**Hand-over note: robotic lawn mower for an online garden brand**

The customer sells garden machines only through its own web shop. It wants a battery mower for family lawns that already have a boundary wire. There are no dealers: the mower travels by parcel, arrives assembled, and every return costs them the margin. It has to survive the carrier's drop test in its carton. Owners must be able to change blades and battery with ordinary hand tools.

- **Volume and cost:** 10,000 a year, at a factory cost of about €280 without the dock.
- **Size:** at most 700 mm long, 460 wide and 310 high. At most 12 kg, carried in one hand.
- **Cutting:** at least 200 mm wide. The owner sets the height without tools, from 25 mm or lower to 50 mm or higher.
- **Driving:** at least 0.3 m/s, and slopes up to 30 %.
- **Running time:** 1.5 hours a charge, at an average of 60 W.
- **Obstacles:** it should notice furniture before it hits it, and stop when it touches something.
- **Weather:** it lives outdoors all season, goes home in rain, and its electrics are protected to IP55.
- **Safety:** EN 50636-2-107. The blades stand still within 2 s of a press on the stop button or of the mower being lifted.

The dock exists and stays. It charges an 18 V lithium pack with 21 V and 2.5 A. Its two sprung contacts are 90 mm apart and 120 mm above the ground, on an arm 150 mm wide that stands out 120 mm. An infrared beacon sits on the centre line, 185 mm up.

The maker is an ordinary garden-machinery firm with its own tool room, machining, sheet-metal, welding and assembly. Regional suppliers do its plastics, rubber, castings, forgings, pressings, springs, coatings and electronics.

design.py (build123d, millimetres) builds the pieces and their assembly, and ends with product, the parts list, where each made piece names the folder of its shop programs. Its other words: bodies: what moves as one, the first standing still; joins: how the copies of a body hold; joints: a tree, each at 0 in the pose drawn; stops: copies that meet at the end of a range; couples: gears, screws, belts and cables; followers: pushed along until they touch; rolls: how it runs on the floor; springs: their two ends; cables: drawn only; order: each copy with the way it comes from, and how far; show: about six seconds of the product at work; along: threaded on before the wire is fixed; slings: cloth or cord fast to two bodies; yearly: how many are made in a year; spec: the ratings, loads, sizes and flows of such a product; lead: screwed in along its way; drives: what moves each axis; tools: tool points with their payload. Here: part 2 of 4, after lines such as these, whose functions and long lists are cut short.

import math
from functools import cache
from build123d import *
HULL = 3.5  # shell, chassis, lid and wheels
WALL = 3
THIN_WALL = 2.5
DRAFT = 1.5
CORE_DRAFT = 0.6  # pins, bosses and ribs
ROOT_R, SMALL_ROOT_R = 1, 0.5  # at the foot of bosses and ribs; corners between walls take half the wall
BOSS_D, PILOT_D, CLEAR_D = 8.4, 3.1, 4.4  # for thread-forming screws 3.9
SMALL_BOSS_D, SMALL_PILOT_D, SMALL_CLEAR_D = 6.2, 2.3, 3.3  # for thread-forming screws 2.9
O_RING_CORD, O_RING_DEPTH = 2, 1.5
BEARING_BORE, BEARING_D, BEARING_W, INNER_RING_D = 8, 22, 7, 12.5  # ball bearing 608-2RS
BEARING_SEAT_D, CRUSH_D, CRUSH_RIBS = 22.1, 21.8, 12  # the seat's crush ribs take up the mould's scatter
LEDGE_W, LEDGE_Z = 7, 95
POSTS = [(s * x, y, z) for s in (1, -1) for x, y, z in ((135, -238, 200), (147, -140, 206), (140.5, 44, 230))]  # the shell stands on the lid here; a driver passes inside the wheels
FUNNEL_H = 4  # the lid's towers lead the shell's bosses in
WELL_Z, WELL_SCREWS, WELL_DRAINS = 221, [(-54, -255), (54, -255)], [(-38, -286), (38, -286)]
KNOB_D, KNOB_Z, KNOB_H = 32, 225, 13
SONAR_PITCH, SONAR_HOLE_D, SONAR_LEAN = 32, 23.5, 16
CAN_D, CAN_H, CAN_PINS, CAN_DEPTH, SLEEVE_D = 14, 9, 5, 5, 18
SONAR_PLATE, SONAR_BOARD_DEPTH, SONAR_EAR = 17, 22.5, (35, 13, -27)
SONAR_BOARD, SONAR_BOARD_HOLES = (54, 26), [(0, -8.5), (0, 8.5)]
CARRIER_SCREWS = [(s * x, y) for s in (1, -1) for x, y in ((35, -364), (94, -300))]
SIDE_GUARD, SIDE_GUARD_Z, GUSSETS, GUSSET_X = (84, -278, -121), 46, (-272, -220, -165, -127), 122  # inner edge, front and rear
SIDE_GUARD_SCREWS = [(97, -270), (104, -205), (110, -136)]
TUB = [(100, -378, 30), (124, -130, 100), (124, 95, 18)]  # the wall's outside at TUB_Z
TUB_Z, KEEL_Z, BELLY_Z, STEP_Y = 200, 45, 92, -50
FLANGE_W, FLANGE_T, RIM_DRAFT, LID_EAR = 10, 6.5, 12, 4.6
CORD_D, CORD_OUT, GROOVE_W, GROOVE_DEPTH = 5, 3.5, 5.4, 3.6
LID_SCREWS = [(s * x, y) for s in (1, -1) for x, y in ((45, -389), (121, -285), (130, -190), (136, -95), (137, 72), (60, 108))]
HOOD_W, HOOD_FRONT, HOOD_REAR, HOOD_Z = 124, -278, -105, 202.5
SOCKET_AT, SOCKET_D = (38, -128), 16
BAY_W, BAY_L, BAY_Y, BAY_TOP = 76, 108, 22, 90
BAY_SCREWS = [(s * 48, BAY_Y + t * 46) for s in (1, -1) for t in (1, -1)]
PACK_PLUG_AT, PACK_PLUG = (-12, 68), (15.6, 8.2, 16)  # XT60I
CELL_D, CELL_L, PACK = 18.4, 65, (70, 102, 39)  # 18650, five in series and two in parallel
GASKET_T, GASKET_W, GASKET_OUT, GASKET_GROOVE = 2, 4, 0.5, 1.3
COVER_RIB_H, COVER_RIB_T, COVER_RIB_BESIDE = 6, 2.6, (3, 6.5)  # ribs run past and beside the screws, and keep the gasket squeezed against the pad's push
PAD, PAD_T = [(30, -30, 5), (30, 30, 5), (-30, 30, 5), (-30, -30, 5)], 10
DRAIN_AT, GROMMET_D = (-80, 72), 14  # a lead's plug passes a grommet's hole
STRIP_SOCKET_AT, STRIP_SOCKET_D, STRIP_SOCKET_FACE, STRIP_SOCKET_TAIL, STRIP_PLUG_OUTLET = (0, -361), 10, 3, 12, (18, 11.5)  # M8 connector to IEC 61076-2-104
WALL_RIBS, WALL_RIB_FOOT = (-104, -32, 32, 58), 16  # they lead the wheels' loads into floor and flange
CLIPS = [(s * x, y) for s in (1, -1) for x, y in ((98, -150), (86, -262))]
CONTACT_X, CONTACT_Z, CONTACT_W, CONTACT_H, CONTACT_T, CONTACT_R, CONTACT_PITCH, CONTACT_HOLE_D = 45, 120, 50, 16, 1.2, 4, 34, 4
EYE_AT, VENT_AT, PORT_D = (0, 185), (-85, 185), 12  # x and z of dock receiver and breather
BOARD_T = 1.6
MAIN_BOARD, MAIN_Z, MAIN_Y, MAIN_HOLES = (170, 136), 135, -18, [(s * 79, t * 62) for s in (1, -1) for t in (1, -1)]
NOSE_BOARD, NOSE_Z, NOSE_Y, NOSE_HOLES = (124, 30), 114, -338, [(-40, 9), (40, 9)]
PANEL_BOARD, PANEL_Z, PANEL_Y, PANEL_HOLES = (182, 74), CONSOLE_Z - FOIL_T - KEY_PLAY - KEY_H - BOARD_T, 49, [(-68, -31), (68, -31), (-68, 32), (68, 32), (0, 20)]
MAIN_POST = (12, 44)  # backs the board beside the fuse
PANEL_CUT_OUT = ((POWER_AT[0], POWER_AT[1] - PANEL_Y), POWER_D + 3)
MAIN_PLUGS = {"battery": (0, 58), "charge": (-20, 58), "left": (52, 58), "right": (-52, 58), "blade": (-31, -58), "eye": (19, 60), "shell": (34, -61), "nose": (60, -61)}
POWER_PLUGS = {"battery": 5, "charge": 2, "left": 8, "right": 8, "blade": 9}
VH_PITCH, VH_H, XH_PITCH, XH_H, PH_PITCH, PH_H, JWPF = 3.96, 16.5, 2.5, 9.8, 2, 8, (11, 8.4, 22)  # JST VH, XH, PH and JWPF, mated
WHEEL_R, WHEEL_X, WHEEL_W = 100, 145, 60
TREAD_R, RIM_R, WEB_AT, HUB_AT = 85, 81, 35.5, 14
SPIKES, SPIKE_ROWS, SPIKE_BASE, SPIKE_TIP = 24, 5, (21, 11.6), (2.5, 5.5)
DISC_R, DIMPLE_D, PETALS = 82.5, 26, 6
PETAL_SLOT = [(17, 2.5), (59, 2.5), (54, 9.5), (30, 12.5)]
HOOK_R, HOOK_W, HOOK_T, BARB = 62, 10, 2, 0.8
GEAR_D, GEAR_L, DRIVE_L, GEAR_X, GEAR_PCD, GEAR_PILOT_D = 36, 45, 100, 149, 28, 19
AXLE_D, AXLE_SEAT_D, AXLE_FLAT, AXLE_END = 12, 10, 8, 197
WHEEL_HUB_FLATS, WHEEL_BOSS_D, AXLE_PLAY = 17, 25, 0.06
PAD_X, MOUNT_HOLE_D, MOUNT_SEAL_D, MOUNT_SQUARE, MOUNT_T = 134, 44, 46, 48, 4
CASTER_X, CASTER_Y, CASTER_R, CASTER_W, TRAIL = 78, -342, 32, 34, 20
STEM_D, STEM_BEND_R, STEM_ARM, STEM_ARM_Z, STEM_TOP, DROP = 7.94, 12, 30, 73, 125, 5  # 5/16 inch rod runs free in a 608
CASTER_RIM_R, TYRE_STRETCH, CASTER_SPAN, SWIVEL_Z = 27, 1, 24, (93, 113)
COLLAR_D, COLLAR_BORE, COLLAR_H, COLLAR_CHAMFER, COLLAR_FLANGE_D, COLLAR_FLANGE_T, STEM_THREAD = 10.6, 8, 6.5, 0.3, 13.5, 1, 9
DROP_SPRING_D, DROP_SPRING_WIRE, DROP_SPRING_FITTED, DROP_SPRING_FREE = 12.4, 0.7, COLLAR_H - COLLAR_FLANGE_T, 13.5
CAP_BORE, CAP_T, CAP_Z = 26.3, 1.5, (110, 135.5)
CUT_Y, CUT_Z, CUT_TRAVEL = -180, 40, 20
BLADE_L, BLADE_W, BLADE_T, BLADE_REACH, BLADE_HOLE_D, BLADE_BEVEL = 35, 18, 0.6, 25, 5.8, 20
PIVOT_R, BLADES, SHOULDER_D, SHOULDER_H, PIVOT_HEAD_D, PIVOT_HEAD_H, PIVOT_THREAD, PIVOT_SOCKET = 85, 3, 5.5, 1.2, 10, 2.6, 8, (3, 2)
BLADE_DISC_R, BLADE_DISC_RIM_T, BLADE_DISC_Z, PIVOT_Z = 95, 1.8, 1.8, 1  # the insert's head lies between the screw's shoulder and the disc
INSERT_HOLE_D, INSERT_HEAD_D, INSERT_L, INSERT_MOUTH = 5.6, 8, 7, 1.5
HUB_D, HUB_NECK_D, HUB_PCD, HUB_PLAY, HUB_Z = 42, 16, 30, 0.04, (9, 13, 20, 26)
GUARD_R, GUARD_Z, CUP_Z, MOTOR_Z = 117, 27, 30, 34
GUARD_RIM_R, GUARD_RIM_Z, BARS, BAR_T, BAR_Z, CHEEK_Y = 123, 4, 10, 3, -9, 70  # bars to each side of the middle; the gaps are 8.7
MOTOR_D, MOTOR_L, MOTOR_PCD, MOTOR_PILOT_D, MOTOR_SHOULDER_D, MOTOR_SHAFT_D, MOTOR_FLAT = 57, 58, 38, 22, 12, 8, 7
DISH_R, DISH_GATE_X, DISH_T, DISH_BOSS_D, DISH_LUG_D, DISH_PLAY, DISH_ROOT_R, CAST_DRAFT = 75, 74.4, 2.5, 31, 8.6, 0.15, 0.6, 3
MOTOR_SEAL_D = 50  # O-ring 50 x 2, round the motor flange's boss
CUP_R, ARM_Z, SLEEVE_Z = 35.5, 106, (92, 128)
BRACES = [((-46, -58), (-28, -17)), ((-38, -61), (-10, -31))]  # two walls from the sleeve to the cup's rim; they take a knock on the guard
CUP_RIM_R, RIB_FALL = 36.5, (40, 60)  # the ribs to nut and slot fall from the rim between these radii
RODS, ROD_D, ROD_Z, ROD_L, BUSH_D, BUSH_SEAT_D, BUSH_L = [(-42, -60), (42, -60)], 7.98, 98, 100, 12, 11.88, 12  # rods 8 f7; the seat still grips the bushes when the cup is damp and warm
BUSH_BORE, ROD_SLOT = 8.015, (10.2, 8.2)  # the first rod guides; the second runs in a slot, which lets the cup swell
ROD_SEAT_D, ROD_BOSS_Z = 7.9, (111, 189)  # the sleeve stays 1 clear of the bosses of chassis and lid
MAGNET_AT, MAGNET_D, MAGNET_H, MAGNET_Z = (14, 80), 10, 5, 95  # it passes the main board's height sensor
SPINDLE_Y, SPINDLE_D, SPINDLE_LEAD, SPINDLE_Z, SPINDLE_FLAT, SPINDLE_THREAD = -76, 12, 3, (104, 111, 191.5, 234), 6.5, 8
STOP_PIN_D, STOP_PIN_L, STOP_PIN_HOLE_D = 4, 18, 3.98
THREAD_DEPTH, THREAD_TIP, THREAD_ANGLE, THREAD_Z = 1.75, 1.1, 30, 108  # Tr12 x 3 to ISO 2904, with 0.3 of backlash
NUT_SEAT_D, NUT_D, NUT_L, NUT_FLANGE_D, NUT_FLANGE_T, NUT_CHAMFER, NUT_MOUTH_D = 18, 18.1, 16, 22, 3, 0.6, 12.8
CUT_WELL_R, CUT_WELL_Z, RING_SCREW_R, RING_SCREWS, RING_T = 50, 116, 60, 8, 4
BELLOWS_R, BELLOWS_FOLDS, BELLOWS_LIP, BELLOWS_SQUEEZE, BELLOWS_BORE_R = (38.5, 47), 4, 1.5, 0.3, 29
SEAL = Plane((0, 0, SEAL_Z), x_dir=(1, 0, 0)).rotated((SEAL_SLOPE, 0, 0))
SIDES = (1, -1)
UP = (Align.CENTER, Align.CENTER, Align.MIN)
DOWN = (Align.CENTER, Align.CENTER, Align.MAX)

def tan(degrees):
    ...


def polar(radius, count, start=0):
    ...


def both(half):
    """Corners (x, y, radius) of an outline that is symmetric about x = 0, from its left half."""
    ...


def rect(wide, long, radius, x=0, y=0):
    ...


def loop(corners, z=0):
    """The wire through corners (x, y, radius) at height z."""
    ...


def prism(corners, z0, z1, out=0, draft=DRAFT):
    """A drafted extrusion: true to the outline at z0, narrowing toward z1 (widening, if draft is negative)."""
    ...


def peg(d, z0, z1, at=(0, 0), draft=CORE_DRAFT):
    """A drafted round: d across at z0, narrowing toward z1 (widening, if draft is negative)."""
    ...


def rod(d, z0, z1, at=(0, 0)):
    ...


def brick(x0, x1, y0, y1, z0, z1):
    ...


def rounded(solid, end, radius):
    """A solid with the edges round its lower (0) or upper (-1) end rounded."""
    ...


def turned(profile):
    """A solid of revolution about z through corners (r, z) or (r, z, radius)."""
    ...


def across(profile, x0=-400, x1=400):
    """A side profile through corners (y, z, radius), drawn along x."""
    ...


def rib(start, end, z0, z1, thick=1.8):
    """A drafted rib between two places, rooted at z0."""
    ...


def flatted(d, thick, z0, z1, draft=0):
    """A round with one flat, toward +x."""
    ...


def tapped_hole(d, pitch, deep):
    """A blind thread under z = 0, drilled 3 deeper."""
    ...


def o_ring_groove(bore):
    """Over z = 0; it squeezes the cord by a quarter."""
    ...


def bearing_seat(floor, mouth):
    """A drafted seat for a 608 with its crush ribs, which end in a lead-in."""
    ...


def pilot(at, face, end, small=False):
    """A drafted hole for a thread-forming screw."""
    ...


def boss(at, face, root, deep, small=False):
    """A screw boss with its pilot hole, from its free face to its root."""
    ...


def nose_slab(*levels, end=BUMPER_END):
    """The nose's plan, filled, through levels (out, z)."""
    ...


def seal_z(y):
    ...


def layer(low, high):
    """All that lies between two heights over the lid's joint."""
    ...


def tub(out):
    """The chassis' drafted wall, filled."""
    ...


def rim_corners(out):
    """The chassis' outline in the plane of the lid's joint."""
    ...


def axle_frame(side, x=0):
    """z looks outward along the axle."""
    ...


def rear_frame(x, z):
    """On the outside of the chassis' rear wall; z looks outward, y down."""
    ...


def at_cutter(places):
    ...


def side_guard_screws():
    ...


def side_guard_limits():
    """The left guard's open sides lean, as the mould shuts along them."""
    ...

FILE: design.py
def make_left_guard():
    """Closes the gap between chassis and shell beside the cutter, and backs the skirt against knocks."""
    front, shelf, clear = SIDE_GUARD[1], BELLY_Z - HULL, LEDGE_W - HULL - 0.5
    flare = (BELLY_Z - SIDE_GUARD_Z) * tan(DRAFT)
    slope = Plane.XZ * Face(loop([(GUSSET_X, shelf + 1, 0), (GUSSET_X, shelf - 3, 0), (159, SIDE_GUARD_Z + 4, 0), (220, SIDE_GUARD_Z + 4, 0), (220, shelf + 1, 0)]))
    with BuildPart() as guard:
        add(rounded(nose_slab((clear + flare - HULL, SIDE_GUARD_Z - 1), (clear - HULL, shelf), end=0), -1, HULL / 2))
        add([rib((GUSSET_X, y), (220, y), shelf + 1, SIDE_GUARD_Z, 2.6) & Solid.extrude(slope, (0, front - 5, 0)) for y in GUSSETS], mode=Mode.SUBTRACT)
        fillet(guard.edges(Select.NEW), ROOT_R)
        room = guard.part
        add(nose_slab((clear + flare, SIDE_GUARD_Z), (clear, BELLY_Z), end=0), mode=Mode.REPLACE)
        add(side_guard_limits(), mode=Mode.INTERSECT)
        add(room, mode=Mode.SUBTRACT)
        add([rod(CLEAR_D, shelf, BELLY_Z, at) for at in SIDE_GUARD_SCREWS], mode=Mode.SUBTRACT)
        add([rod(12, shelf, BELLY_Z, (x, y)) for x, y, _ in POSTS[:2]], mode=Mode.SUBTRACT)  # a driver reaches the shell's screws
    return guard.part


def make_right_guard():
    with BuildPart() as guard:
        add(make_left_guard())
        mirror(about=Plane.YZ, mode=Mode.REPLACE)
    return guard.part


# Chassis and lid


def under_belly(lift=0):
    """All that lies below the floor, which steps up over cutter and casters."""
    return across([(-500, BELLY_Z + lift, 0), (STEP_Y - 8 + lift, BELLY_Z + lift, 4 + lift), (STEP_Y + lift, KEEL_Z + lift, 7 - lift), (200, KEEL_Z + lift, 0), (200, 0, 0), (-500, 0, 0)])


def floor_z(y):
    return BELLY_Z if y < STEP_Y else KEEL_Z


def board_stands():
    return [(x, y + MAIN_Y, MAIN_Z) for x, y in MAIN_HOLES] + [(x, y + NOSE_Y, NOSE_Z) for x, y in NOSE_HOLES]


def blind_screws():
    return CARRIER_SCREWS + BAY_SCREWS + side_guard_screws()


def bay_outline():
    return rect(BAY_W, BAY_L, 3, 0, BAY_Y)


def bay_ribs():
    """They locate the battery at its cell holders."""
    wide, long = PACK[0] / 2 + 0.05, PACK[1] / 2 + 0.05
    ends = [((s * wide, t * 30), (s * (wide + 5), t * 30)) for s in SIDES for t in SIDES] + [((s * 30, t * long), (s * 30, t * (long + 5))) for s in SIDES for t in SIDES]
    return [Pos(0, BAY_Y) * rib(start, end, BAY_TOP, KEEL_Z + 6, 2.4) for start, end in ends]


def ring_screws():
    return polar(RING_SCREW_R, RING_SCREWS, 180 / RING_SCREWS)


def casters():
    return [(s * CASTER_X, CASTER_Y) for s in SIDES]


def mount_screws():
    return [(s * MOUNT_SQUARE / 2, t * MOUNT_SQUARE / 2) for s in SIDES for t in SIDES]


def contact_studs():
    return [(s * CONTACT_X + t * CONTACT_PITCH / 2, CONTACT_Z) for s in SIDES for t in SIDES]


def wall_rib(side, y):
    """Stands on the floor against a side wall, and runs out under the lid's joint."""
    low, high, wall = floor_z(y) + 1, seal_z(y) - 12, TUB[-1][0] - HULL
    section = lambda z, deep, thick: loop(rect(deep + 1, thick, 0, side * (wall + (z - TUB_Z) * tan(DRAFT) + (1 - deep) / 2), y), z)
    return Solid.make_loft([section(low, WALL_RIB_FOOT, 1.2 + 2 * (high - low) * tan(0.5)), section(high, 3, 1.2)], ruled=True)


def toward_wall(x, y, reach):
    """From a screw of the lid toward the chassis."""
    return (x - math.copysign(reach, x), y) if abs(x) > TUB[0][0] else (x, y - math.copysign(reach, y))


@cache
def chassis_outside():
    lower, upper = SWIVEL_Z
    with BuildPart() as outside:
        add(tub(0) & layer(-300, 0))
        add(under_belly(), mode=Mode.SUBTRACT)
        fillet([edge for edge in outside.edges() if edge.bounding_box().max.Z < BELLY_Z + 0.1 and abs(edge.center().X) + abs(edge.center().Y - STEP_Y) > 30], 4)
        add(SEAL * prism(rim_corners(FLANGE_W), 0, -FLANGE_T, draft=RIM_DRAFT))
        fillet(outside.edges(Select.NEW), HULL / 2)
        for x, y in LID_SCREWS:
            add((peg(BOSS_D + 0.6, seal_z(y) + 2, seal_z(y) - 16, (x, y)) + rib((x, y), toward_wall(x, y, 14.5), seal_z(y) - 1, seal_z(y) - 14, 2.6)) & layer(-30, 0))
        for side in SIDES:  # seats of the motor mounts
            add(axle_frame(side) * peg(MOUNT_HOLE_D + 7.6, PAD_X, 120, draft=-1))
            fillet(outside.edges(Select.NEW), HULL / 2)
            add([axle_frame(side) * boss(at, PAD_X, 120, 10.5) for at in mount_screws()])
            add(axle_frame(side) * peg(MOUNT_HOLE_D, 112, PAD_X, draft=-CORE_DRAFT), mode=Mode.SUBTRACT)
        add(peg(2 * CUT_WELL_R, CUT_WELL_Z, BELLY_Z - 1, (0, CUT_Y), -DRAFT), mode=Mode.SUBTRACT)
        fillet(outside.edges(Select.NEW), 1.5 * HULL)
        add([  # hollows that open downward
            rounded(prism(bay_outline(), KEEL_Z, BAY_TOP, draft=1), -1, HULL / 2) - bay_ribs(),
            prism(rect(PACK_PLUG[0] + 5, PACK_PLUG[1] + 5, 2, *PACK_PLUG_AT), BAY_TOP - HULL, BAY_TOP + HULL),
            *[Pos(*at) * (bearing_seat(lower + BEARING_W, BELLY_Z) + peg(19.4, lower + BEARING_W, upper, draft=1)) for at in casters()],
            *[pilot((x, y), floor_z(y), floor_z(y) + 11) for x, y in blind_screws()],
            *[peg(7, z - 13, floor_z(y), (x, y), -1) for x, y, z in board_stands()],
            rod(GROMMET_D, KEEL_Z, KEEL_Z + HULL, DRAIN_AT), rod(STRIP_SOCKET_D + 0.2, BELLY_Z, BELLY_Z + HULL, STRIP_SOCKET_AT)], mode=Mode.SUBTRACT)
        ports = [(at, CLEAR_D + 0.2) for at in contact_studs()] + [(at, PORT_D + 0.4) for at in (EYE_AT, VENT_AT)]
        add([Plane.XZ * rod(d, -100, -84, at) for at, d in ports], mode=Mode.SUBTRACT)
        add([rear_frame(*at) * peg(9, -O_RING_DEPTH, 1, draft=-5) for at in contact_studs()], mode=Mode.SUBTRACT)  # for O-rings 4 x 2
    return outside.part


@cache
def chassis_room():
    """The inside of the chassis, less all that stands on its floor, with the seal's groove and the holes that open upward."""
    floor, upper, spindle = BELLY_Z + 1, SWIVEL_Z[1], (0, CUT_Y + SPINDLE_Y)
    seat = lambda z: bearing_seat(z, z + BEARING_W)
    groove = prism(rim_corners(CORD_OUT + GROOVE_W / 2), 0, -GROOVE_DEPTH, draft=RIM_DRAFT) - prism(rim_corners(CORD_OUT - GROOVE_W / 2), 0, -GROOVE_DEPTH, draft=-RIM_DRAFT)
    ring_z, rod_top = CUT_WELL_Z + BELLOWS_LIP - BELLOWS_SQUEEZE, ROD_BOSS_Z[0]
    with BuildPart() as room:
        add(tub(-HULL) & layer(-300, 0))
        add(under_belly(HULL), mode=Mode.SUBTRACT)
        fillet([edge for edge in room.edges() if edge.bounding_box().max.Z < BELLY_Z + HULL + 0.1 and abs(edge.center().X) + abs(edge.center().Y - STEP_Y) > 30], 1.5)
        add([rounded(prism(bay_outline(), KEEL_Z, BAY_TOP + HULL, HULL, 1), -1, 1.5 * HULL), peg(2 * (CUT_WELL_R + HULL), CUT_WELL_Z, floor, (0, CUT_Y), -DRAFT)], mode=Mode.SUBTRACT)
        fillet(room.edges(Select.NEW), HULL / 2)
        add([
            *[peg(ROD_D + 5.6, rod_top, floor, at, -1) for at in at_cutter(RODS)],
            peg(BEARING_D + 5, SPINDLE_Z[1], floor, spindle, -CORE_DRAFT),
            *[peg(BEARING_D + 5, upper + BEARING_W, floor, at, -CORE_DRAFT) for at in casters()]], mode=Mode.SUBTRACT)
        fillet(room.edges(Select.NEW), ROOT_R)
        add([wall_rib(s, y) for s in SIDES for y in WALL_RIBS], mode=Mode.SUBTRACT)
        fillet(room.edges(Select.NEW), ROOT_R)
        add([
            *[boss(at, ring_z, floor, 19, small=True) for at in at_cutter(ring_screws())],
            *[peg(BOSS_D, floor_z(y) + 13.5, floor_z(y) + 1, (x, y), -1) for x, y in blind_screws()],
            *[peg(12, z - 10, floor_z(y) + 1, (x, y), -1) + boss((x, y), z, z - 11, 10, small=True) for x, y, z in board_stands()],
            peg(4, MAIN_Z, BAY_TOP + 1, (MAIN_POST[0], MAIN_POST[1] + MAIN_Y), -1),
            *[rib((x + s * 3, y), (x + s * 8, y), floor, floor + 24, 2.6) for x, y in CLIPS for s in SIDES],
            *[rib((s * (CUT_WELL_R + 2), CUT_Y), (s * 114, CUT_Y), floor, floor + 9, 2.2) for s in SIDES],
            *[rib((s * (BAY_W / 2 + 1.5), y), (s * 120, y), KEEL_Z + 1, KEEL_Z + 14, 2.2) for s in SIDES for y in (-8, 24)],
            rib((-106, -282), (106, -282), floor, floor + 9, 2.2)], mode=Mode.SUBTRACT)
        add([
            SEAL * groove,
            *[pilot((x, y), seal_z(y) + 1, seal_z(y) - 13.5) for x, y in LID_SCREWS],
            *[Pos(*at) * turned([(0, ROD_Z - 2.3), (ROD_SEAT_D / 2, ROD_Z), (ROD_SEAT_D / 2, rod_top - 0.55), (ROD_D / 2 + 0.5, rod_top), (0, rod_top)]) for at in at_cutter(RODS)],
            Pos(*spindle) * (seat(SPINDLE_Z[0]) + peg(19.4, SPINDLE_Z[0], BELLY_Z + HULL, draft=1)),
            *[Pos(*at) * seat(upper) for at in casters()]])
    return room.part


def make_chassis():
    with BuildPart() as chassis:
        add(chassis_outside())
        add(chassis_room(), mode=Mode.SUBTRACT)
    return chassis.part


def make_seal_cord():
    with BuildPart() as cord:
        path = loop(rim_corners(CORD_OUT), CORD_D / 2 - GROOVE_DEPTH)
        with BuildSketch(Plane(path @ 0, z_dir=path % 0)):
            Circle(CORD_D / 2)
        sweep(path=path)
    return cord.part


def hood(inset):
    return rounded(prism(rect(HOOD_W, HOOD_REAR - HOOD_FRONT, 20, 0, (HOOD_FRONT + HOOD_REAR) / 2), HOOD_Z - inset, 140, -inset, -3), -1, 1.5 * HULL - inset)


def make_chassis_lid():
    """Its hood holds the tops of the guide rods and the spindle."""
    ceiling, spindle, stop = HOOD_Z - HULL, (0, CUT_Y + SPINDLE_Y), ROD_BOSS_Z[1]
    inward = lambda x, reach: x - math.copysign(reach, x)
    with BuildPart() as lid:
        add(SEAL * prism(rim_corners(FLANGE_W), 0, HULL, draft=RIM_DRAFT))
        add(SEAL * (prism(rim_corners(-HULL - 0.8), 0, -4, draft=RIM_DRAFT) - prism(rim_corners(-HULL - 4), 0, -4, draft=-RIM_DRAFT)))  # locates in the chassis
        add(hood(0) & layer(1, 100))
        fillet(lid.edges(Select.NEW), HULL / 2)
        add(hood(HULL), mode=Mode.SUBTRACT)
        fillet(lid.edges(Select.NEW), 1.5 * HULL)
        add([peg(BEARING_D + 5, SPINDLE_Z[2], ceiling + 1, spindle, -1), *[peg(ROD_D + 5.6, stop, ceiling + 1, at, -1) for at in at_cutter(RODS)], peg(21, HOOD_Z + 5, HOOD_Z - 1, spindle, -1)])
        fillet(lid.edges(Select.NEW), ROOT_R)
        upper = [
            *[peg(12, seal_z(y) + LID_EAR, seal_z(y) - 3, (x, y), -3) for x, y in LID_SCREWS],
            *[peg(13.5, z, seal_z(y) - 3, (x, y), -2) for x, y, z in POSTS],
            *[peg(13.5, z, z + FUNNEL_H, (x, y), 1) - peg(BOSS_D + 0.8, z, z + FUNNEL_H, (x, y), -15) for x, y, z in POSTS],
            *[prism(rect(34, 24, 10, inward(x, 5), y), seal_z(y) - 5, z) & layer(0, HULL) for x, y, z in POSTS],
            *[rib((inward(x, 6), y), (inward(x, 30), y), seal_z(y) - 1, seal_z(y) + 14, 2.4) for x, y, z in POSTS],
            *[rib((-105, y), (105, y), seal_z(y) - 1, seal_z(y) + 8, 2.2) for y in (-85, -30, 25, 80)],
            *[SEAL * rib((s * 127, -88), (s * 127, 84), HULL - 1, HULL + 8, 2.4) for s in SIDES]]  # keep the cord squeezed between the screws
        add([feature & layer(0, 100) for feature in upper])
        add([peg(9, z - HULL, seal_z(y) - 3, (x, y), -2) for x, y, z in POSTS], mode=Mode.SUBTRACT)
        add([boss(at, WELL_Z, HOOD_Z - 1, 17, small=True) for at in WELL_SCREWS])
        add([
            *[peg(ROD_D + 0.3, ROD_Z + ROD_L + 0.6, stop, at, -CORE_DRAFT) + peg(ROD_D + 1.8, stop, stop + 0.7, at, 45) for at in at_cutter(RODS)],
            Pos(*spindle) * bearing_seat(ceiling, SPINDLE_Z[2]) + rod(14, ceiling, HOOD_Z, spindle) + rod(15.85, HOOD_Z, HOOD_Z + 5, spindle),
            rod(SOCKET_D + 0.2, ceiling, HOOD_Z, SOCKET_AT),
            *[rod(CLEAR_D, seal_z(y) - 3, seal_z(y) + LID_EAR, (x, y)) for x, y in LID_SCREWS],
            *[rod(CLEAR_D, z - HULL, z, (x, y)) for x, y, z in POSTS]], mode=Mode.SUBTRACT)
    return lid.part


def gasket_ring(z0, z1, play=0):
    return prism(bay_outline(), z0, z1, GASKET_OUT + GASKET_W + play, 0) - prism(bay_outline(), z0, z1, GASKET_OUT - play, 0)


def make_battery_cover():
    """Its upper face lies on z = 0."""
    past, beside = COVER_RIB_BESIDE
    with BuildPart() as cover:
        add(prism(rect(BAY_W + 32, BAY_L + 18, 8, 0, BAY_Y), 0, -HULL, draft=3))
        fillet(cover.edges().group_by(Axis.Z)[0], 1.5)
        add([rib((-x - past, y + s * beside), (x + past, y + s * beside), -HULL, -HULL - COVER_RIB_H, COVER_RIB_T) for x, y in BAY_SCREWS if x > 0 for s in SIDES])
        fillet(cover.edges(Select.LAST).filter_by_position(Axis.Z, -HULL - 0.01, -HULL + 0.01), SMALL_ROOT_R)
        add(prism(bay_outline(), 0, 3, -0.4, 3) - prism(bay_outline(), 0, 3, -1.9, -3))  # locates in the bay
        add(gasket_ring(-GASKET_GROOVE, 0, 0.3), mode=Mode.SUBTRACT)
        with Locations(*BAY_SCREWS):
            Hole(CLEAR_D / 2, HULL)
    return cover.part


def make_battery_gasket():
    with BuildPart() as gasket:
        add(gasket_ring(0, GASKET_T))
    return gasket.part


def make_battery_pad():
    with BuildPart() as pad:
        extrude(Face(loop(PAD)), PAD_T)
    return pad.part


def make_charging_contact():
    with BuildPart() as contact:
        with BuildSketch():
            RectangleRounded(CONTACT_W, CONTACT_H, CONTACT_R)
            with GridLocations(CONTACT_PITCH, 0, 2, 1):
                Circle(CONTACT_HOLE_D / 2, mode=Mode.SUBTRACT)
        extrude(amount=CONTACT_T)
    return contact.part


def bare_board(size, holes):
    with BuildPart() as board:
        with BuildSketch():
            RectangleRounded(*size, 3)
            with Locations(*holes):
                Circle(1.6, mode=Mode.SUBTRACT)
        extrude(amount=BOARD_T)
    return board.part


def make_main_board():
    with BuildPart() as board:
        add(bare_board(MAIN_BOARD, MAIN_HOLES))
        for name, ways in POWER_PLUGS.items():
            with Locations(MAIN_PLUGS[name]), GridLocations(VH_PITCH, 0, ways, 1):
                Hole(0.85)
    return board.part


def make_nose_board():
    return bare_board(NOSE_BOARD, NOSE_HOLES)


def make_sonar_board():
    with BuildPart() as board:
        add(bare_board(SONAR_BOARD, SONAR_BOARD_HOLES))
        with GridLocations(SONAR_PITCH, 0, 2, 1), GridLocations(CAN_PINS, 0, 2, 1):
            Hole(0.5)
    return board.part


def make_panel_board():
    with BuildPart() as board:
        add(bare_board(PANEL_BOARD, PANEL_HOLES))
        with Locations(PANEL_CUT_OUT[0]):
            Hole(PANEL_CUT_OUT[1] / 2)
    return board.part


# Drive wheels; z runs outward along the axle


def rim_line():
    """The rim's outside, crowned at the web by its draft."""
    return [(RIM_R - WEB_AT * tan(1), 0), (RIM_R, WEB_AT), (RIM_R - (WHEEL_W - WEB_AT) * tan(1), WHEEL_W)]


def wheel_hub_blank():
    hexagon = [(x, y, 1) for x, y in polar(WHEEL_HUB_FLATS / math.sqrt(3), 6)]
    return Solid.extrude(Face(loop(hexagon, HUB_AT)), (0, 0, WEB_AT + HULL - HUB_AT))


def wheel_hub_bore(z0, z1, play=AXLE_PLAY):
    return flatted(AXLE_SEAT_D + play, AXLE_FLAT + play, z0, z1)


def make_wheel_hub():
    """Moulded into the wheel. It takes the shaft's torque on its whole length, and the nut's clamp."""
    with BuildPart() as hub:
        add(wheel_hub_blank())
        add(wheel_hub_bore(HUB_AT, WEB_AT + HULL), mode=Mode.SUBTRACT)
        add(flatted(AXLE_SEAT_D + AXLE_PLAY + 1.3, AXLE_FLAT + AXLE_PLAY + 1.3, HUB_AT, HUB_AT + 0.5, 45), mode=Mode.SUBTRACT)  # lead-in
    return hub.part


def wheel_hollows(play=0):
    """The rooms within the rim: the inner one round boss and ribs, and the outer one."""
    inside, top = RIM_R - HULL - 0.6 - play, WEB_AT + HULL
    ribs = [rib((x / 12, y / 12), (x, y), WEB_AT + 1, HUB_AT + 3 - play, 2.2 + 2 * play) for x, y in polar(inside + 1.5, 8, 22.5)]
    inner = turned([(0, 0), (inside + 0.6, 0), (inside, WEB_AT - play, 1.5), (0, WEB_AT - play)]) - peg(WHEEL_BOSS_D + 2 * play, HUB_AT - play, top, draft=-1) - ribs
    return [inner, turned([(0, top + play), (inside, top + play, 1.5), (inside + 0.6, WHEEL_W), (0, WHEEL_W)])]


def make_wheel_body():
    with BuildPart() as wheel:
        add(turned([(0, 0), *rim_line(), (0, WHEEL_W)]))
        add(wheel_hollows(), mode=Mode.SUBTRACT)
        add(wheel_hub_blank(), mode=Mode.SUBTRACT)
        with Locations((0, 0, WEB_AT)), PolarLocations(HOOK_R - 2, 4):
            Box(4.4, HOOK_W + 0.6, HULL, align=UP, mode=Mode.SUBTRACT)  # windows for the hub disc's hooks
    return wheel.part


def spike(middle, lean):
    """A four-sided spike along +x; the outer rows lean to the tread's edges."""
    base, tip = Plane.YZ.offset(TREAD_R - 0.8), Plane.YZ.offset(WHEEL_R)
    return Solid.make_loft([base * loop(rect(*SPIKE_BASE, 0, 0, middle)), tip * loop(rect(*SPIKE_TIP, 0, 0, middle + lean))], ruled=True)


def make_tread():
    first = SPIKE_BASE[1] / 2 + 0.3
    pitch = (WHEEL_W - 2 * first) / (SPIKE_ROWS - 1)
    with BuildPart() as tread:
        add(turned([(TREAD_R, WHEEL_W), (TREAD_R, 0), *rim_line()]))
        for row in range(SPIKE_ROWS):
            with PolarLocations(0, SPIKES, 180 / SPIKES * (row % 2)):
                add(spike(first + row * pitch, 1.2 * (row - SPIKE_ROWS // 2)))
    return tread.part


def make_hub_disc():
    """Its inner face lies on z = 0. The barbs hold on ramps of 45 degrees, which take up the moulds' scatter and let go when the disc is prised off."""
    catch, tip = WEB_AT - WHEEL_W, HOOK_R + 0.2 + BARB
    hook = [(HOOK_R - HOOK_T - 0.4, 0.5, 0), (HOOK_R - HOOK_T, catch - 5, 0), (HOOK_R - 0.8, catch - 5, 0), (tip, catch - BARB - 0.5, 0), (tip, catch - BARB, 0), (HOOK_R, catch + 0.2, 0), (HOOK_R, 0.5, 0)]
    with BuildPart() as disc:
        add(turned([(0, -2.5), (DIMPLE_D / 2 - 1.2, -2.5), (DIMPLE_D / 2 + 1.3, 0), (DISC_R, 0), (DISC_R - 0.1, WALL, 1.5), (DIMPLE_D / 2, WALL), (DIMPLE_D / 2 - 2.5, 0.3), (0, 0.3)]))
        add(peg(2 * (RIM_R - HULL) - 0.8, 0, -4, draft=3) - peg(2 * (RIM_R - HULL) - 4.8, 0, -4, draft=-3))  # centres in the rim
        with PolarLocations(HOOK_R + 14, 4):
            Box(10, HOOK_W + 4, 5, align=DOWN, mode=Mode.SUBTRACT)  # the slides that form the barbs pass here
        slot = prism([(r, t, 0.8) for r, t in PETAL_SLOT], WALL + 0.1, WALL - 1.5, 0.6, 35)
        with PolarLocations(0, PETALS, 10):
            add([slot, slot.mirror(Plane.XZ)], mode=Mode.SUBTRACT)
        with PolarLocations(0, 4):
            add(across(hook, -HOOK_W / 2, HOOK_W / 2))
    return disc.part


def make_motor_mount():
    """Carries a gearmotor and its lip seal."""
    face, spigot = GEAR_X - PAD_X, MOUNT_HOLE_D / 2 - 0.2
    with BuildPart() as mount:
        add(prism(rect(MOUNT_SQUARE + 12, MOUNT_SQUARE + 12, 6), 0, MOUNT_T))
        add(turned([(0, -6), (spigot - 0.7, -6), (spigot - 0.1, -5), (spigot, 0, SMALL_ROOT_R), (spigot + 3, 0), (spigot + 3, MOUNT_T), (spigot, MOUNT_T, WALL / 2), (spigot - 0.4, face + WALL, 1.5), (11.2, face + WALL), (11, face + 7), (0, face + 7)]))
        add(rounded(peg(GEAR_D + 0.6, face, -6, draft=-1), -1, 0.7), mode=Mode.SUBTRACT)  # as round as the gearbox's chamfer allows
        add(o_ring_groove(MOUNT_SEAL_D), mode=Mode.SUBTRACT)
        add(rod(GEAR_PILOT_D, face, face + 7), mode=Mode.SUBTRACT)
        add([rod(3.4, face, face + WALL, at) for at in polar(GEAR_PCD / 2, 4)], mode=Mode.SUBTRACT)
        with Locations((0, 0, MOUNT_T)), GridLocations(MOUNT_SQUARE, MOUNT_SQUARE, 2, 2):
            Hole(CLEAR_D / 2, MOUNT_T)
    return mount.part


# Casters


def stem_corners():
    return [(0, 0, STEM_TOP), (0, 0, STEM_ARM_Z), (STEM_ARM, 0, STEM_ARM_Z), (STEM_ARM, TRAIL, CASTER_R), (-CASTER_SPAN / 2, TRAIL, CASTER_R)]


def make_caster_stem():
    """Swivel pin, arm and axle in one bent rod; both ends are tapped M4."""
    corners = stem_corners()
    with BuildPart() as stem:
        with BuildLine():
            FilletPolyline(*corners, radius=STEM_BEND_R)
        with BuildSketch(Plane.XY.offset(STEM_TOP)):
            Circle(STEM_D / 2)
        sweep()
        for end in (Plane(corners[0]), Plane(corners[-1], z_dir=(-1, 0, 0))):
            add(end * tapped_hole(4, 0.7, STEM_THREAD), mode=Mode.SUBTRACT)
    return stem.part


def make_caster_collar():
    """Welded on the stem behind its flange, as a shoulder for a bearing."""
    with BuildPart() as collar:
        Cylinder(COLLAR_D / 2, COLLAR_H, align=UP)
        Cylinder(COLLAR_FLANGE_D / 2, COLLAR_FLANGE_T, align=UP)
        Hole(COLLAR_BORE / 2)
        for end in (0, -1):
            chamfer(collar.edges().filter_by(GeomType.CIRCLE).group_by(Axis.Z)[end], COLLAR_CHAMFER)
    return collar.part


def make_drop_spring():
    """Drives the stem down when the nose is lifted."""
    with BuildPart() as spring:
        Cylinder(DROP_SPRING_D / 2, DROP_SPRING_FITTED, align=UP)
        Hole(DROP_SPRING_D / 2 - DROP_SPRING_WIRE)
    return spring.part


def make_caster_cap():
    """Stretched over the swivel's boss, it keeps the water that creeps up the stem out of the chassis."""
    bore, high = CAP_BORE / 2, CAP_Z[1] - CAP_Z[0]
    with BuildPart() as cap:
        add(turned([(0, high), (bore, high, 1), (bore, 0.8), (bore + 0.6, 0), (bore + CAP_T, 0), (bore + CAP_T, high + CAP_T, 2.5), (0, high + CAP_T)]))
    return cap.part


def make_caster_hub():
    half, span, seat = CASTER_W / 2, CASTER_SPAN / 2, BEARING_SEAT_D / 2
    side = [(9.4, 0), (9.6, span + 0.5), (seat + 2.4, span + 0.5), (seat + 2.7, 1.3, 1),
            (CASTER_RIM_R - 2.8, 1.3, 1), (CASTER_RIM_R - 2.5, half), (CASTER_RIM_R - 0.4, half), (CASTER_RIM_R, 0)]
    with BuildPart() as hub:
        add(turned(side + [(r, -z, *corner) for r, z, *corner in side[-2:0:-1]]))
        for way in SIDES:
            add([rib((x / 2, y / 2), (x, y), way, way * (span - 2), 1.6) for x, y in polar(CASTER_RIM_R - 1.5, 6)])
            add(bearing_seat(way * (span - BEARING_W), way * (span + 0.5)), mode=Mode.SUBTRACT)
    return hub.part


def make_caster_tyre():
    """Stretched over the crowned hub."""
    half = CASTER_W / 2
    side = [(CASTER_RIM_R - TYRE_STRETCH, half), (CASTER_R, half, 5)]
    with BuildPart() as tyre:
        add(turned(side + [(r, -z, *corner) for r, z, *corner in side[::-1]]))
    return tyre.part


# Cutter; z = 0 is the blades' underside


def motor_screws():
    return polar(MOTOR_PCD / 2, 4, 45)

def dish_boss(play=0, top=MOTOR_Z, draft=DRAFT):
    """The motor flange's boss with its four lugs; it passes through guard and cup, and keys them."""
    return peg(DISH_BOSS_D + 2 * play, GUARD_Z, top, draft=draft) + [peg(DISH_LUG_D + 2 * play, GUARD_Z, top, at, draft) for at in motor_screws()]


def make_motor_cup():
    """Holds the blade motor."""
    top, crest, (low, high), nut = ARM_Z + WALL, ARM_Z + 13, SLEEVE_Z, (0, SPINDLE_Y)
    foot_r, lip = CUP_R - (ARM_Z - CUP_Z) * tan(1), CUP_Z + BELLOWS_LIP - BELLOWS_SQUEEZE
    arm = both([(15, SPINDLE_Y - 15, 10), (RODS[1][0] + 13, RODS[1][1] - 8, 10), (CUP_R + 3, 0, 30), (CUP_R - 6, CUP_R + 3, 26)])
    slot, (slot_x, slot_y), (tail_x, tail_y) = rect(*ROD_SLOT, 3, *RODS[1]), RODS[1], MAGNET_AT
    fall = turned([(0, ARM_Z), (2 * CUP_R, ARM_Z), (2 * CUP_R, crest), (RIB_FALL[1], crest), (RIB_FALL[0], high), (0, high)])
    with BuildPart() as cup:
        add(turned([(0, CUP_Z), (BELLOWS_BORE_R - 0.4, CUP_Z), (BELLOWS_BORE_R - 0.2, lip), (foot_r, lip, 1), (CUP_R, ARM_Z), (CUP_RIM_R, ARM_Z), (CUP_RIM_R, top), (CUP_RIM_R - 0.2, high), (0, high)]))
        add([prism(arm, ARM_Z, top), prism(rect(MAGNET_D + 7, 65, 8, tail_x, tail_y - 24), ARM_Z, top)])
        fillet([edge for edge in cup.edges().filter_by(GeomType.CIRCLE) if round(edge.radius, 2) in (CUP_R, CUP_RIM_R)], THIN_WALL / 2)
        add([
            *[peg(BUSH_D + 5.6, ARM_Z + 1, z, RODS[0]) for z in SLEEVE_Z],
            prism(slot, ARM_Z, crest, WALL, CORE_DRAFT),
            peg(NUT_SEAT_D + 6.4, ARM_Z, ARM_Z + NUT_L, nut),
            peg(MAGNET_D + 5, ARM_Z + 1, MAGNET_Z - THIN_WALL, MAGNET_AT)])
        fillet(cup.edges(Select.NEW), SMALL_ROOT_R)
        add([
            *[rib(start, end, ARM_Z + 1, high, WALL) for start, end in BRACES],
            rib((slot_x * 0.46, slot_y * 0.46), (slot_x * 0.9, slot_y * 0.9), ARM_Z + 1, high, 2.2) & fall,
            *[rib((x * 0.85, y - 2.7), (x * 0.25, SPINDLE_Y + 4), ARM_Z + 1, crest, 2.2) for x, y in RODS],
            rib((0, 1 - CUP_R), (0, SPINDLE_Y + 11), ARM_Z + 1, high, 2.2) & fall,
            rib((tail_x, CUP_R - 4), (tail_x, tail_y - 7), ARM_Z + 1, top + 4, 2.2)])
        fillet(cup.edges(Select.NEW), SMALL_ROOT_R)
        add(rounded(peg(2 * (foot_r - THIN_WALL), MOTOR_Z, high, draft=-1), 0, THIN_WALL / 2), mode=Mode.SUBTRACT)
        add(prism(rect(16, 12, 0, 0, CUP_R - 1), top, high, draft=-10), mode=Mode.SUBTRACT)  # the motor's lead passes
        add(Pos(0, 0, MOTOR_Z) * Rot(180, 0, 0) * o_ring_groove(MOTOR_SEAL_D), mode=Mode.SUBTRACT)
        add([rod(BUSH_SEAT_D, low, high, RODS[0]), prism(slot, ARM_Z, crest, draft=-CORE_DRAFT), prism(slot, ARM_Z, ARM_Z + 0.9, 0.8, 45)], mode=Mode.SUBTRACT)
        add([rod(NUT_SEAT_D, ARM_Z, ARM_Z + NUT_L, nut), peg(MAGNET_D + 0.1, MAGNET_Z, top, MAGNET_AT, -CORE_DRAFT), dish_boss(DISH_PLAY)], mode=Mode.SUBTRACT)
    return cup.part


def guard_line():
    """The guard's underside from the hub to the rim."""
    return [(44, GUARD_Z, 4), (60, GUARD_Z - 11, 6), (GUARD_R - 5, GUARD_Z - 11, 3), (GUARD_R - THIN_WALL, GUARD_RIM_Z)]


def guard_bars():
    """A closed cheek at each side, and between them bars in the line of travel, before and behind the blades."""
    lines = [((s * GUARD_R, -CHEEK_Y), (s * GUARD_R, CHEEK_Y)) for s in SIDES]
    for x in (k * GUARD_R / BARS for k in range(1 - BARS, BARS)):
        near = math.sqrt((GUARD_R - THIN_WALL + 0.2) ** 2 - max(abs(x) - BAR_T / 2, 0) ** 2)
        far = max(math.sqrt((GUARD_RIM_R - 0.5) ** 2 - (abs(x) + BAR_T / 2) ** 2), CHEEK_Y)
        lines += [((x, s * near), (x, s * far)) for s in SIDES]
    return [rib(start, end, GUARD_RIM_Z, BAR_Z, BAR_T) for start, end in lines]


def make_blade_guard():
    """It rides with the cutter, and its cheeks and bars reach below the blades at every height: grass passes, a finger doesn't."""
    brim = GUARD_RIM_Z + WALL
    with BuildPart() as guard:
        add([peg(2 * GUARD_RIM_R, GUARD_RIM_Z, brim, draft=DRAFT), prism(rect(2 * GUARD_R + 5, 2 * CHEEK_Y + 4, 2), GUARD_RIM_Z, brim)])
        add(rod(2 * GUARD_R - 4, GUARD_RIM_Z, brim), mode=Mode.SUBTRACT)
        add(turned([(0, CUP_Z), (0, GUARD_Z), *guard_line(), (GUARD_R, GUARD_RIM_Z), (GUARD_R - 3, GUARD_Z - 8.5, 5), (61, GUARD_Z - 8.5, 4), (44.5, CUP_Z, 6)]))
        fillet(guard.edges(Select.NEW).filter_by_position(Axis.Z, brim - 0.01, brim + 0.01), THIN_WALL)
        add([rib(*ends, GUARD_Z - 9.5, GUARD_Z - 4.5, 2) for ends in zip(polar(59, 12, 15), polar(GUARD_R - 7, 12, 15))])
        add(guard_bars())
        add([dish_boss(DISH_PLAY), dish_boss(DISH_ROOT_R + DISH_PLAY, GUARD_Z + 0.8, 45)], mode=Mode.SUBTRACT)  # with a lead-in
    return guard.part


def dish_line(drop):
    """The motor flange's section from its flat middle to its rim, so far below the guard's underside."""
    (inner, high, bend), (outer, low, fillet_r) = guard_line()[:2]
    return [(inner - 0.3 - 0.3 * drop, high - drop, bend - 0.8 * drop), (outer - 0.3 - 0.3 * drop, low - 0.3 - drop, fillet_r + drop), (DISH_R + 0.04 * drop, low - 0.3 - drop)]


def make_motor_flange():
    """The motor is screwed to it, metal to metal, and loses its heat through it to the air that the disc throws: about 1.5 K/W. Its collar and the hub's neck form a labyrinth."""
    bore, collar, under = HUB_NECK_D / 2 + 1, HUB_Z[2] + 2.5, GUARD_Z - DISH_T
    with BuildPart() as flange:
        add(turned([(bore, GUARD_Z), *dish_line(0), *dish_line(DISH_T)[::-1], (bore + 2.5, under, 0.8), (bore + 2.3, collar), (bore + 0.25, collar)]))
        add(dish_boss() - peg(MOTOR_PILOT_D - 0.4, GUARD_Z, MOTOR_Z, draft=-CAST_DRAFT))
        roots = flange.edges().filter_by_position(Axis.Z, GUARD_Z - 0.01, GUARD_Z + 0.01)
        fillet([edge for edge in roots if DISH_BOSS_D / 2 - 1 < math.hypot(*tuple(edge @ 0.5)[:2]) < MOTOR_PCD], DISH_ROOT_R)
        add(prism(rect(10, 40, 0, DISH_GATE_X + 5), dish_line(DISH_T)[-1][1], GUARD_Z, draft=-2), mode=Mode.SUBTRACT)  # a flat, where the gate is trimmed
        add([peg(CLEAR_D - 0.1, MOTOR_Z, under, at, -CAST_DRAFT) for at in motor_screws()], mode=Mode.SUBTRACT)
    return flange.part


def bellows_line():
    """The outside of the folds, from the lower lip to the flange."""
    low, high, (inner, outer) = CUP_Z + BELLOWS_LIP + 1, CUT_WELL_Z - CUT_Z - 2, BELLOWS_R
    return [(outer if k % 2 else inner + 2, low + (high - low) * k / (2 * BELLOWS_FOLDS)) for k in range(2 * BELLOWS_FOLDS + 1)]


def make_bellows():
    folds, flange, neck = bellows_line(), CUT_WELL_Z - CUT_Z, BELLOWS_R[0]
    with BuildPart() as bellows:
        add(turned([
            (BELLOWS_BORE_R, CUP_Z), (neck + 2, CUP_Z), *folds, (neck + 2, flange), (CUT_WELL_R + 4, flange), (CUT_WELL_R + 4, flange + BELLOWS_LIP), (neck, flange + BELLOWS_LIP),
            *[(r - 2, z) for r, z in reversed(folds)], (neck, CUP_Z + BELLOWS_LIP), (BELLOWS_BORE_R, CUP_Z + BELLOWS_LIP)]))
    return bellows.part


def make_bellows_ring():
    with BuildPart() as clamp:
        with BuildSketch():
            Circle(CUT_WELL_R + 7)
            with Locations(*ring_screws()):
                Circle(5.5)
                Circle(SMALL_CLEAR_D / 2, mode=Mode.SUBTRACT)
        extrude(amount=RING_T, taper=DRAFT)
        add(peg(2 * CUT_WELL_R - 2, RING_T, RING_T + 3, draft=3))
        add(peg(2 * CUT_WELL_R - 8, 0, RING_T + 3, draft=-3), mode=Mode.SUBTRACT)
    return clamp.part


def thread_groove(root, mouth, z0, z1):
    """The turns of a trapezoidal groove between two radii; it starts on +x at z0."""
    half = THREAD_TIP / 2 + abs(mouth - root) * tan(THREAD_ANGLE / 2)
    section = Plane.XZ * Face(loop([(root, -THREAD_TIP / 2, 0), (mouth, -half, 0), (mouth, half, 0), (root, THREAD_TIP / 2, 0)]))
    turn = Solid.sweep(section, Edge.make_helix(SPINDLE_LEAD, SPINDLE_LEAD, root), is_frenet=True)
    return [Pos(0, 0, z0 + k * SPINDLE_LEAD) * turn for k in range(math.ceil((z1 - z0) / SPINDLE_LEAD))]


def spindle_line():
    """From the lower end: the pressed journal, the thread, and the stem that slides through the lid's bearing and seal."""
    end, lower, upper, top = SPINDLE_Z
    journal, stem, crest = BEARING_BORE / 2 + 0.004, BEARING_BORE / 2 - 0.015, SPINDLE_D / 2
    return [
        (journal - 0.4, end), (journal, end + 0.4), (journal, lower), (crest - 0.5, lower), (crest, lower + 0.5), (crest, upper - 0.5), (crest - 0.5, upper),
        (stem, upper), (stem, top - 0.4), (stem - 0.4, top)]


def stop_pins():
    """The nut runs against these heights' cross pins, so a hand's torque at the stops stays within spindle and nut."""
    return [CUT_Z + ARM_Z - CUT_TRAVEL - NUT_FLANGE_T - STOP_PIN_D / 2, CUT_Z + ARM_Z + CUT_TRAVEL + NUT_L + STOP_PIN_D / 2]


def make_height_spindle():
    """Trapezoidal thread Tr12 x 3, which locks itself."""
    end, top, crest = SPINDLE_Z[0], SPINDLE_Z[3], SPINDLE_D / 2
    with BuildPart() as spindle:
        add(turned([(0, end), *spindle_line(), (0, top)]))
        add(thread_groove(crest - THREAD_DEPTH, crest + 0.2, THREAD_Z, SPINDLE_Z[2] + 1.5), mode=Mode.SUBTRACT)
        add(Pos(0, 0, top) * tapped_hole(3, 0.5, SPINDLE_THREAD), mode=Mode.SUBTRACT)
        add(brick(SPINDLE_FLAT - BEARING_BORE / 2, crest, -crest, crest, KNOB_Z - 1, top), mode=Mode.SUBTRACT)
        add([Plane.YZ * rod(STOP_PIN_HOLE_D, -SPINDLE_D, SPINDLE_D, (0, z)) for z in stop_pins()], mode=Mode.SUBTRACT)
    return spindle.part


def make_height_nut():
    """Its knurled barrel is pressed into the cup's arm from below."""
    bore, start = (SPINDLE_D - SPINDLE_LEAD) / 2, (THREAD_Z + SPINDLE_LEAD / 2 - CUT_Z - ARM_Z) % SPINDLE_LEAD - 3 * SPINDLE_LEAD
    with BuildPart() as nut:
        Cylinder(NUT_D / 2, NUT_L, align=UP)
        chamfer(nut.edges().group_by(Axis.Z)[-1], NUT_CHAMFER)
        Cylinder(NUT_FLANGE_D / 2, NUT_FLANGE_T, align=DOWN)
        Hole(bore)
        add(thread_groove(bore + THREAD_DEPTH, bore - 0.2, start, NUT_L + 1.5), mode=Mode.SUBTRACT)
        add([peg(NUT_MOUTH_D, z, z + way * 2.5, draft=45) for z, way in ((NUT_L, -1), (-NUT_FLANGE_T, 1))], mode=Mode.SUBTRACT)  # takes off the thread's feather edges
    return nut.part


def hub_line():
    """From below: the disc's pilot, flange and neck."""
    end, under, over, top = HUB_Z
    neck, flange = HUB_NECK_D / 2, HUB_D / 2
    return [
        (neck - 0.55, end), (neck - 0.05, end + 0.5), (neck - 0.05, under), (flange - 0.5, under), (flange, under + 0.5),
        (flange, over - 0.5), (flange - 0.5, over), (neck, over), (neck, top - 0.5), (neck - 0.5, top)]


def disc_screws():
    return polar(HUB_PCD / 2, 3, 60)


def make_blade_hub():
    end, under, over, top = HUB_Z
    with BuildPart() as hub:
        add(turned([(0, end), *hub_line(), (0, top)]))
        add(flatted(MOTOR_SHAFT_D + HUB_PLAY, MOTOR_FLAT + HUB_PLAY, end, top), mode=Mode.SUBTRACT)
        with Locations(*[(x, y, over) for x, y in disc_screws()]):
            Hole(2, over - under)
    return hub.part


def pivots():
    return polar(PIVOT_R, BLADES)


def make_blade_disc():
    """Three bosses hold the blade screws' inserts. It thins toward its rim, as less inertia stops sooner."""
    top, rim, seat, bore = BLADE_DISC_Z + WALL, BLADE_DISC_Z + BLADE_DISC_RIM_T, HUB_Z[1], HUB_NECK_D / 2
    with BuildPart() as disc:
        add(turned([(bore, seat - WALL), (22, seat - WALL, 3), (34, BLADE_DISC_Z, 6), (BLADE_DISC_R, BLADE_DISC_Z), (BLADE_DISC_R - 0.1, rim, 1), (35, top, 3), (23, seat, 6), (bore, seat)]))
        add([peg(2 * INSERT_HOLE_D + 0.8, rim - 1, BLADE_DISC_Z + INSERT_L, at, 2) for at in pivots()])
        add([rib((x * 0.44, y * 0.44), (x * 0.94, y * 0.94), rim - 1, top + 3, 2) for x, y in pivots()])
        add([rod(INSERT_HOLE_D, BLADE_DISC_Z, BLADE_DISC_Z + INSERT_L, at) for at in pivots()] + [rod(CLEAR_D, seat - WALL, seat, at) for at in disc_screws()], mode=Mode.SUBTRACT)
    return disc.part


def blade_outline():
    return rect(BLADE_L, BLADE_W, 0.5, BLADE_REACH - BLADE_L / 2)


def make_blade():
    """Both long edges are ground; the origin is the pivot."""
    half = BLADE_W / 2
    land = half - BLADE_T / tan(BLADE_BEVEL)
    with BuildPart() as blade:
        extrude(Face(loop(blade_outline())), BLADE_T)
        add(across([(-half, 0, 0), (half, 0, 0), (land, BLADE_T, 0), (-land, BLADE_T, 0)]), mode=Mode.INTERSECT)
        Hole(BLADE_HOLE_D / 2)
    return blade.part


def make_blade_screw():
    """Shoulder screw M4; z = 0 is the shoulder's face, which bears on the insert's head."""
    with BuildPart() as screw:
        Cylinder(2, PIVOT_THREAD, align=UP)
        chamfer(screw.edges().group_by(Axis.Z)[-1], 0.4)
        Cylinder(SHOULDER_D / 2, SHOULDER_H, align=DOWN)
        with Locations((0, 0, -SHOULDER_H)):
            Cylinder(PIVOT_HEAD_D / 2, PIVOT_HEAD_H, align=DOWN)
        chamfer(screw.edges().group_by(Axis.Z)[0], 1.2)
        with BuildSketch(Plane.XY.offset(-SHOULDER_H - PIVOT_HEAD_H)):
            RegularPolygon(PIVOT_SOCKET[0] / 2, 6, major_radius=False)
        extrude(amount=PIVOT_SOCKET[1], mode=Mode.SUBTRACT)
    return screw.part


# Bought parts


def pan_screw(d, long, head_d, head_h, point):
    with BuildPart() as screw:
        add(turned([(0, -long), (d * (0.1 if point > d / 2 else 0.38), -long), (d / 2, point - long), (d / 2, 0), (head_d / 2, 0), (head_d / 2, 0.5 * head_h), (0.32 * head_d, head_h), (0, head_h)]))
        with Locations((0, 0, head_h)), PolarLocations(0, 2, angular_range=180):
            Box(0.5 * head_d, 0.2 * d, 0.55 * head_h, align=DOWN, mode=Mode.SUBTRACT)
    return screw.part


def make_tapping_screw(d, long):
    return pan_screw(d, long, 1.9 * d, 0.83 * d, 0.8 * d)


def make_machine_screw(d, long):
    """ISO 7045"""
    return pan_screw(d, long, *{2: (4, 1.6), 3: (5.6, 2.4), 4: (8, 3.1)}[d], 0.12 * d)


def make_stud(d, long):
    """Self-clinching; its head lies flush with the sheet's face, on z = 0. The head's ribs and the groove that the sheet flows into aren't drawn"""
    with BuildPart() as stud:
        Cylinder(d / 2, long, align=UP)
        chamfer(stud.edges().group_by(Axis.Z)[-1], 0.12 * d)
    return stud.part


def make_nut(d, flats, high, collar=0):
    with BuildPart() as nut:
        with BuildSketch():
            RegularPolygon(flats / 2, 6, major_radius=False)
        extrude(amount=high)
        if collar:
            add(peg(0.94 * flats, high, high + collar, draft=20))
        Hole(d / 2)
    return nut.part


def make_ring(bore, outside, high):
    """Washers, bushes, spacers and ring magnets."""
    with BuildPart() as part:
        Cylinder(outside / 2, high, align=UP)
        Hole(bore / 2)
    return part.part


def make_blade_insert():
    """Its head lies under z = 0; the knurls aren't drawn"""
    with BuildPart() as insert:
        Cylinder(INSERT_HOLE_D / 2 + 0.04, INSERT_L, align=UP)
        chamfer(insert.edges().group_by(Axis.Z)[-1], 0.3)
        Cylinder(INSERT_HEAD_D / 2, BLADE_DISC_Z - PIVOT_Z, align=DOWN)
        with Locations(Plane.XY.offset(PIVOT_Z - BLADE_DISC_Z).reverse()):
            CounterBoreHole(2, 2.1, INSERT_MOUTH)
    return insert.part


def make_height_magnet():
    with BuildPart() as magnet:
        Cylinder(MAGNET_D / 2, MAGNET_H, align=UP)
        chamfer(magnet.edges().filter_by(GeomType.CIRCLE), 0.15)
    return magnet.part


def make_outer_ring():
    """Of a 608-2RS, with its balls and seals."""
    with BuildPart() as outer:
        add([make_ring(BEARING_D - 3, BEARING_D, BEARING_W), Pos(0, 0, 0.3) * make_ring(INNER_RING_D + 0.1, BEARING_D - 2, BEARING_W - 0.6)])
    return outer.part


def make_lip_seal(bore, outside, high):
    with BuildPart() as seal:
        add(turned([(bore / 2 + 1.2, high), (outside / 2, high), (outside / 2, 0), (outside / 2 - 1.1, 0), (outside / 2 - 1.1, high - 1.2), (bore / 2 + 1.8, high - 1.2), (bore / 2 + 1, 0.8), (bore / 2, 0.8), (bore / 2, 1.6)]))
    return seal.part


def make_o_ring(bore):
    with BuildPart() as o_ring:
        Torus((bore + O_RING_CORD) / 2, O_RING_CORD / 2)
    return o_ring.part


def make_dowel(d, long):
    with BuildPart() as dowel:
        Cylinder(d / 2, long, align=UP)
        chamfer(dowel.edges().filter_by(GeomType.CIRCLE), d / 10)
    return dowel.part


def make_gearbox():
    """Three planetary stages, 71 to 1, with two ball bearings at the output; its front face lies on z = 0."""
    with BuildPart() as gearbox:
        Cylinder(GEAR_D / 2, GEAR_L, align=DOWN)
        chamfer(gearbox.edges().filter_by(GeomType.CIRCLE), 0.4)
        Cylinder(GEAR_PILOT_D / 2 - 0.03, 2, align=UP)
        add([Pos(0, 0, z) * make_ring(GEAR_D - 0.8, GEAR_D + 1, 0.5) for z in (-12, 4 - GEAR_L)], mode=Mode.SUBTRACT)
        add([rod(AXLE_D + 0.1, -20, 2), *[rod(3, -7, 0, at) for at in polar(GEAR_PCD / 2, 4)]], mode=Mode.SUBTRACT)
    return gearbox.part


def make_drive_motor():
    with BuildPart() as motor:
        add(rod(GEAR_D - 0.2, -DRIVE_L, -GEAR_L))
        fillet(motor.edges().group_by(Axis.Z)[0], 1.5)
        add(Pos(0, 0, 11 - DRIVE_L) * make_ring(GEAR_D - 1, GEAR_D + 1, 0.6), mode=Mode.SUBTRACT)  # joint of the Hall sensors' cap
    return motor.part


def make_drive_shaft():
    shoulder, seat = WHEEL_X + HUB_AT - 2 - GEAR_X, WHEEL_X + WEB_AT + HULL - 0.5 - GEAR_X
    with BuildPart() as shaft:
        add([rod(AXLE_D, -19.9, shoulder), rod(AXLE_SEAT_D, shoulder, shoulder + 1.5), flatted(AXLE_SEAT_D, AXLE_FLAT, shoulder + 1.5, seat), flatted(8, AXLE_FLAT - 1, seat, AXLE_END - GEAR_X)])
    return shaft.part


def make_blade_motor():
    """Its front face lies on z = 0, the shaft points down."""
    with BuildPart() as motor:
        Cylinder(MOTOR_D / 2, MOTOR_L, align=UP)
        chamfer(motor.edges().filter_by(GeomType.CIRCLE), 1)
        Cylinder(MOTOR_PILOT_D / 2, 2, align=DOWN)
        add([Pos(0, 0, z) * make_ring(MOTOR_D - 1, MOTOR_D + 1, 0.6) for z in (10, MOTOR_L - 14)], mode=Mode.SUBTRACT)
        add([rod(MOTOR_SHOULDER_D + 0.1, -2, 45), *[rod(4, 0, 9, at) for at in motor_screws()]], mode=Mode.SUBTRACT)
    return motor.part


def make_blade_shaft():
    """The hub is clamped against its shoulder."""
    shoulder, tip = HUB_Z[3] - MOTOR_Z, HUB_Z[0] + 0.5 - MOTOR_Z
    with BuildPart() as shaft:
        add([rod(MOTOR_SHOULDER_D, shoulder, 44.9), flatted(MOTOR_SHAFT_D, MOTOR_FLAT, tip, shoulder)])
        add(rod(4, tip, tip + 11), mode=Mode.SUBTRACT)
    return shaft.part


def cell_places():
    return [((k - 2) * (CELL_D + 0.2) - 3.5, PACK[2] / 2 + s * (CELL_D + 0.2) / 2) for k in range(5) for s in SIDES]


def make_battery_cells():
    with BuildPart() as cells:
        add([Plane.YZ * rod(CELL_D, -CELL_L / 2, CELL_L / 2, at) for at in cell_places()])
        add(brick(-20, 20, cell_places()[0][0], cell_places()[-1][0], 10, PACK[2] - 10))
    return cells.part


def make_battery_frame():
    """Two cell holders, and between their ends the protection board with its socket."""
    wide, long, high = PACK
    with BuildPart() as frame:
        add([across(rect(long, high, 5, 0, high / 2), s * wide / 2, s * (wide / 2 - 9)) for s in SIDES])
        add(brick(-wide / 2, wide / 2, long / 2 - 6, long / 2 - 1, 4, high - 4))
        add([Plane.YZ * rod(CELL_D, -CELL_L / 2, CELL_L / 2, at) for at in cell_places()], mode=Mode.SUBTRACT)
        socket = rect(*PACK_PLUG[:2], 1, PACK_PLUG_AT[0], PACK_PLUG_AT[1] - BAY_Y)
        add(prism(socket, high - 4, high, 0.8, 0))
        add(prism(socket, high - 4, high + 1, -1, 0), mode=Mode.SUBTRACT)
    return frame.part


def make_battery_plug():
    """Its nose enters the socket under z = 0."""
    outline = rect(*PACK_PLUG[:2], 1)
    with BuildPart() as plug:
        add([prism(outline, 0, PACK_PLUG[2], draft=0), prism(outline, -4, 0, -0.98, 0)])
    return plug.part


def make_transducer():
    with BuildPart() as can:
        Cylinder(CAN_D / 2, CAN_H, align=DOWN)
        chamfer(can.edges().group_by(Axis.Z)[-1], 0.5)
        add([rod(0.8, CAN_DEPTH - SONAR_BOARD_DEPTH - BOARD_T - 1, -CAN_H, (s * CAN_PINS / 2, 0)) for s in SIDES])
    return can.part
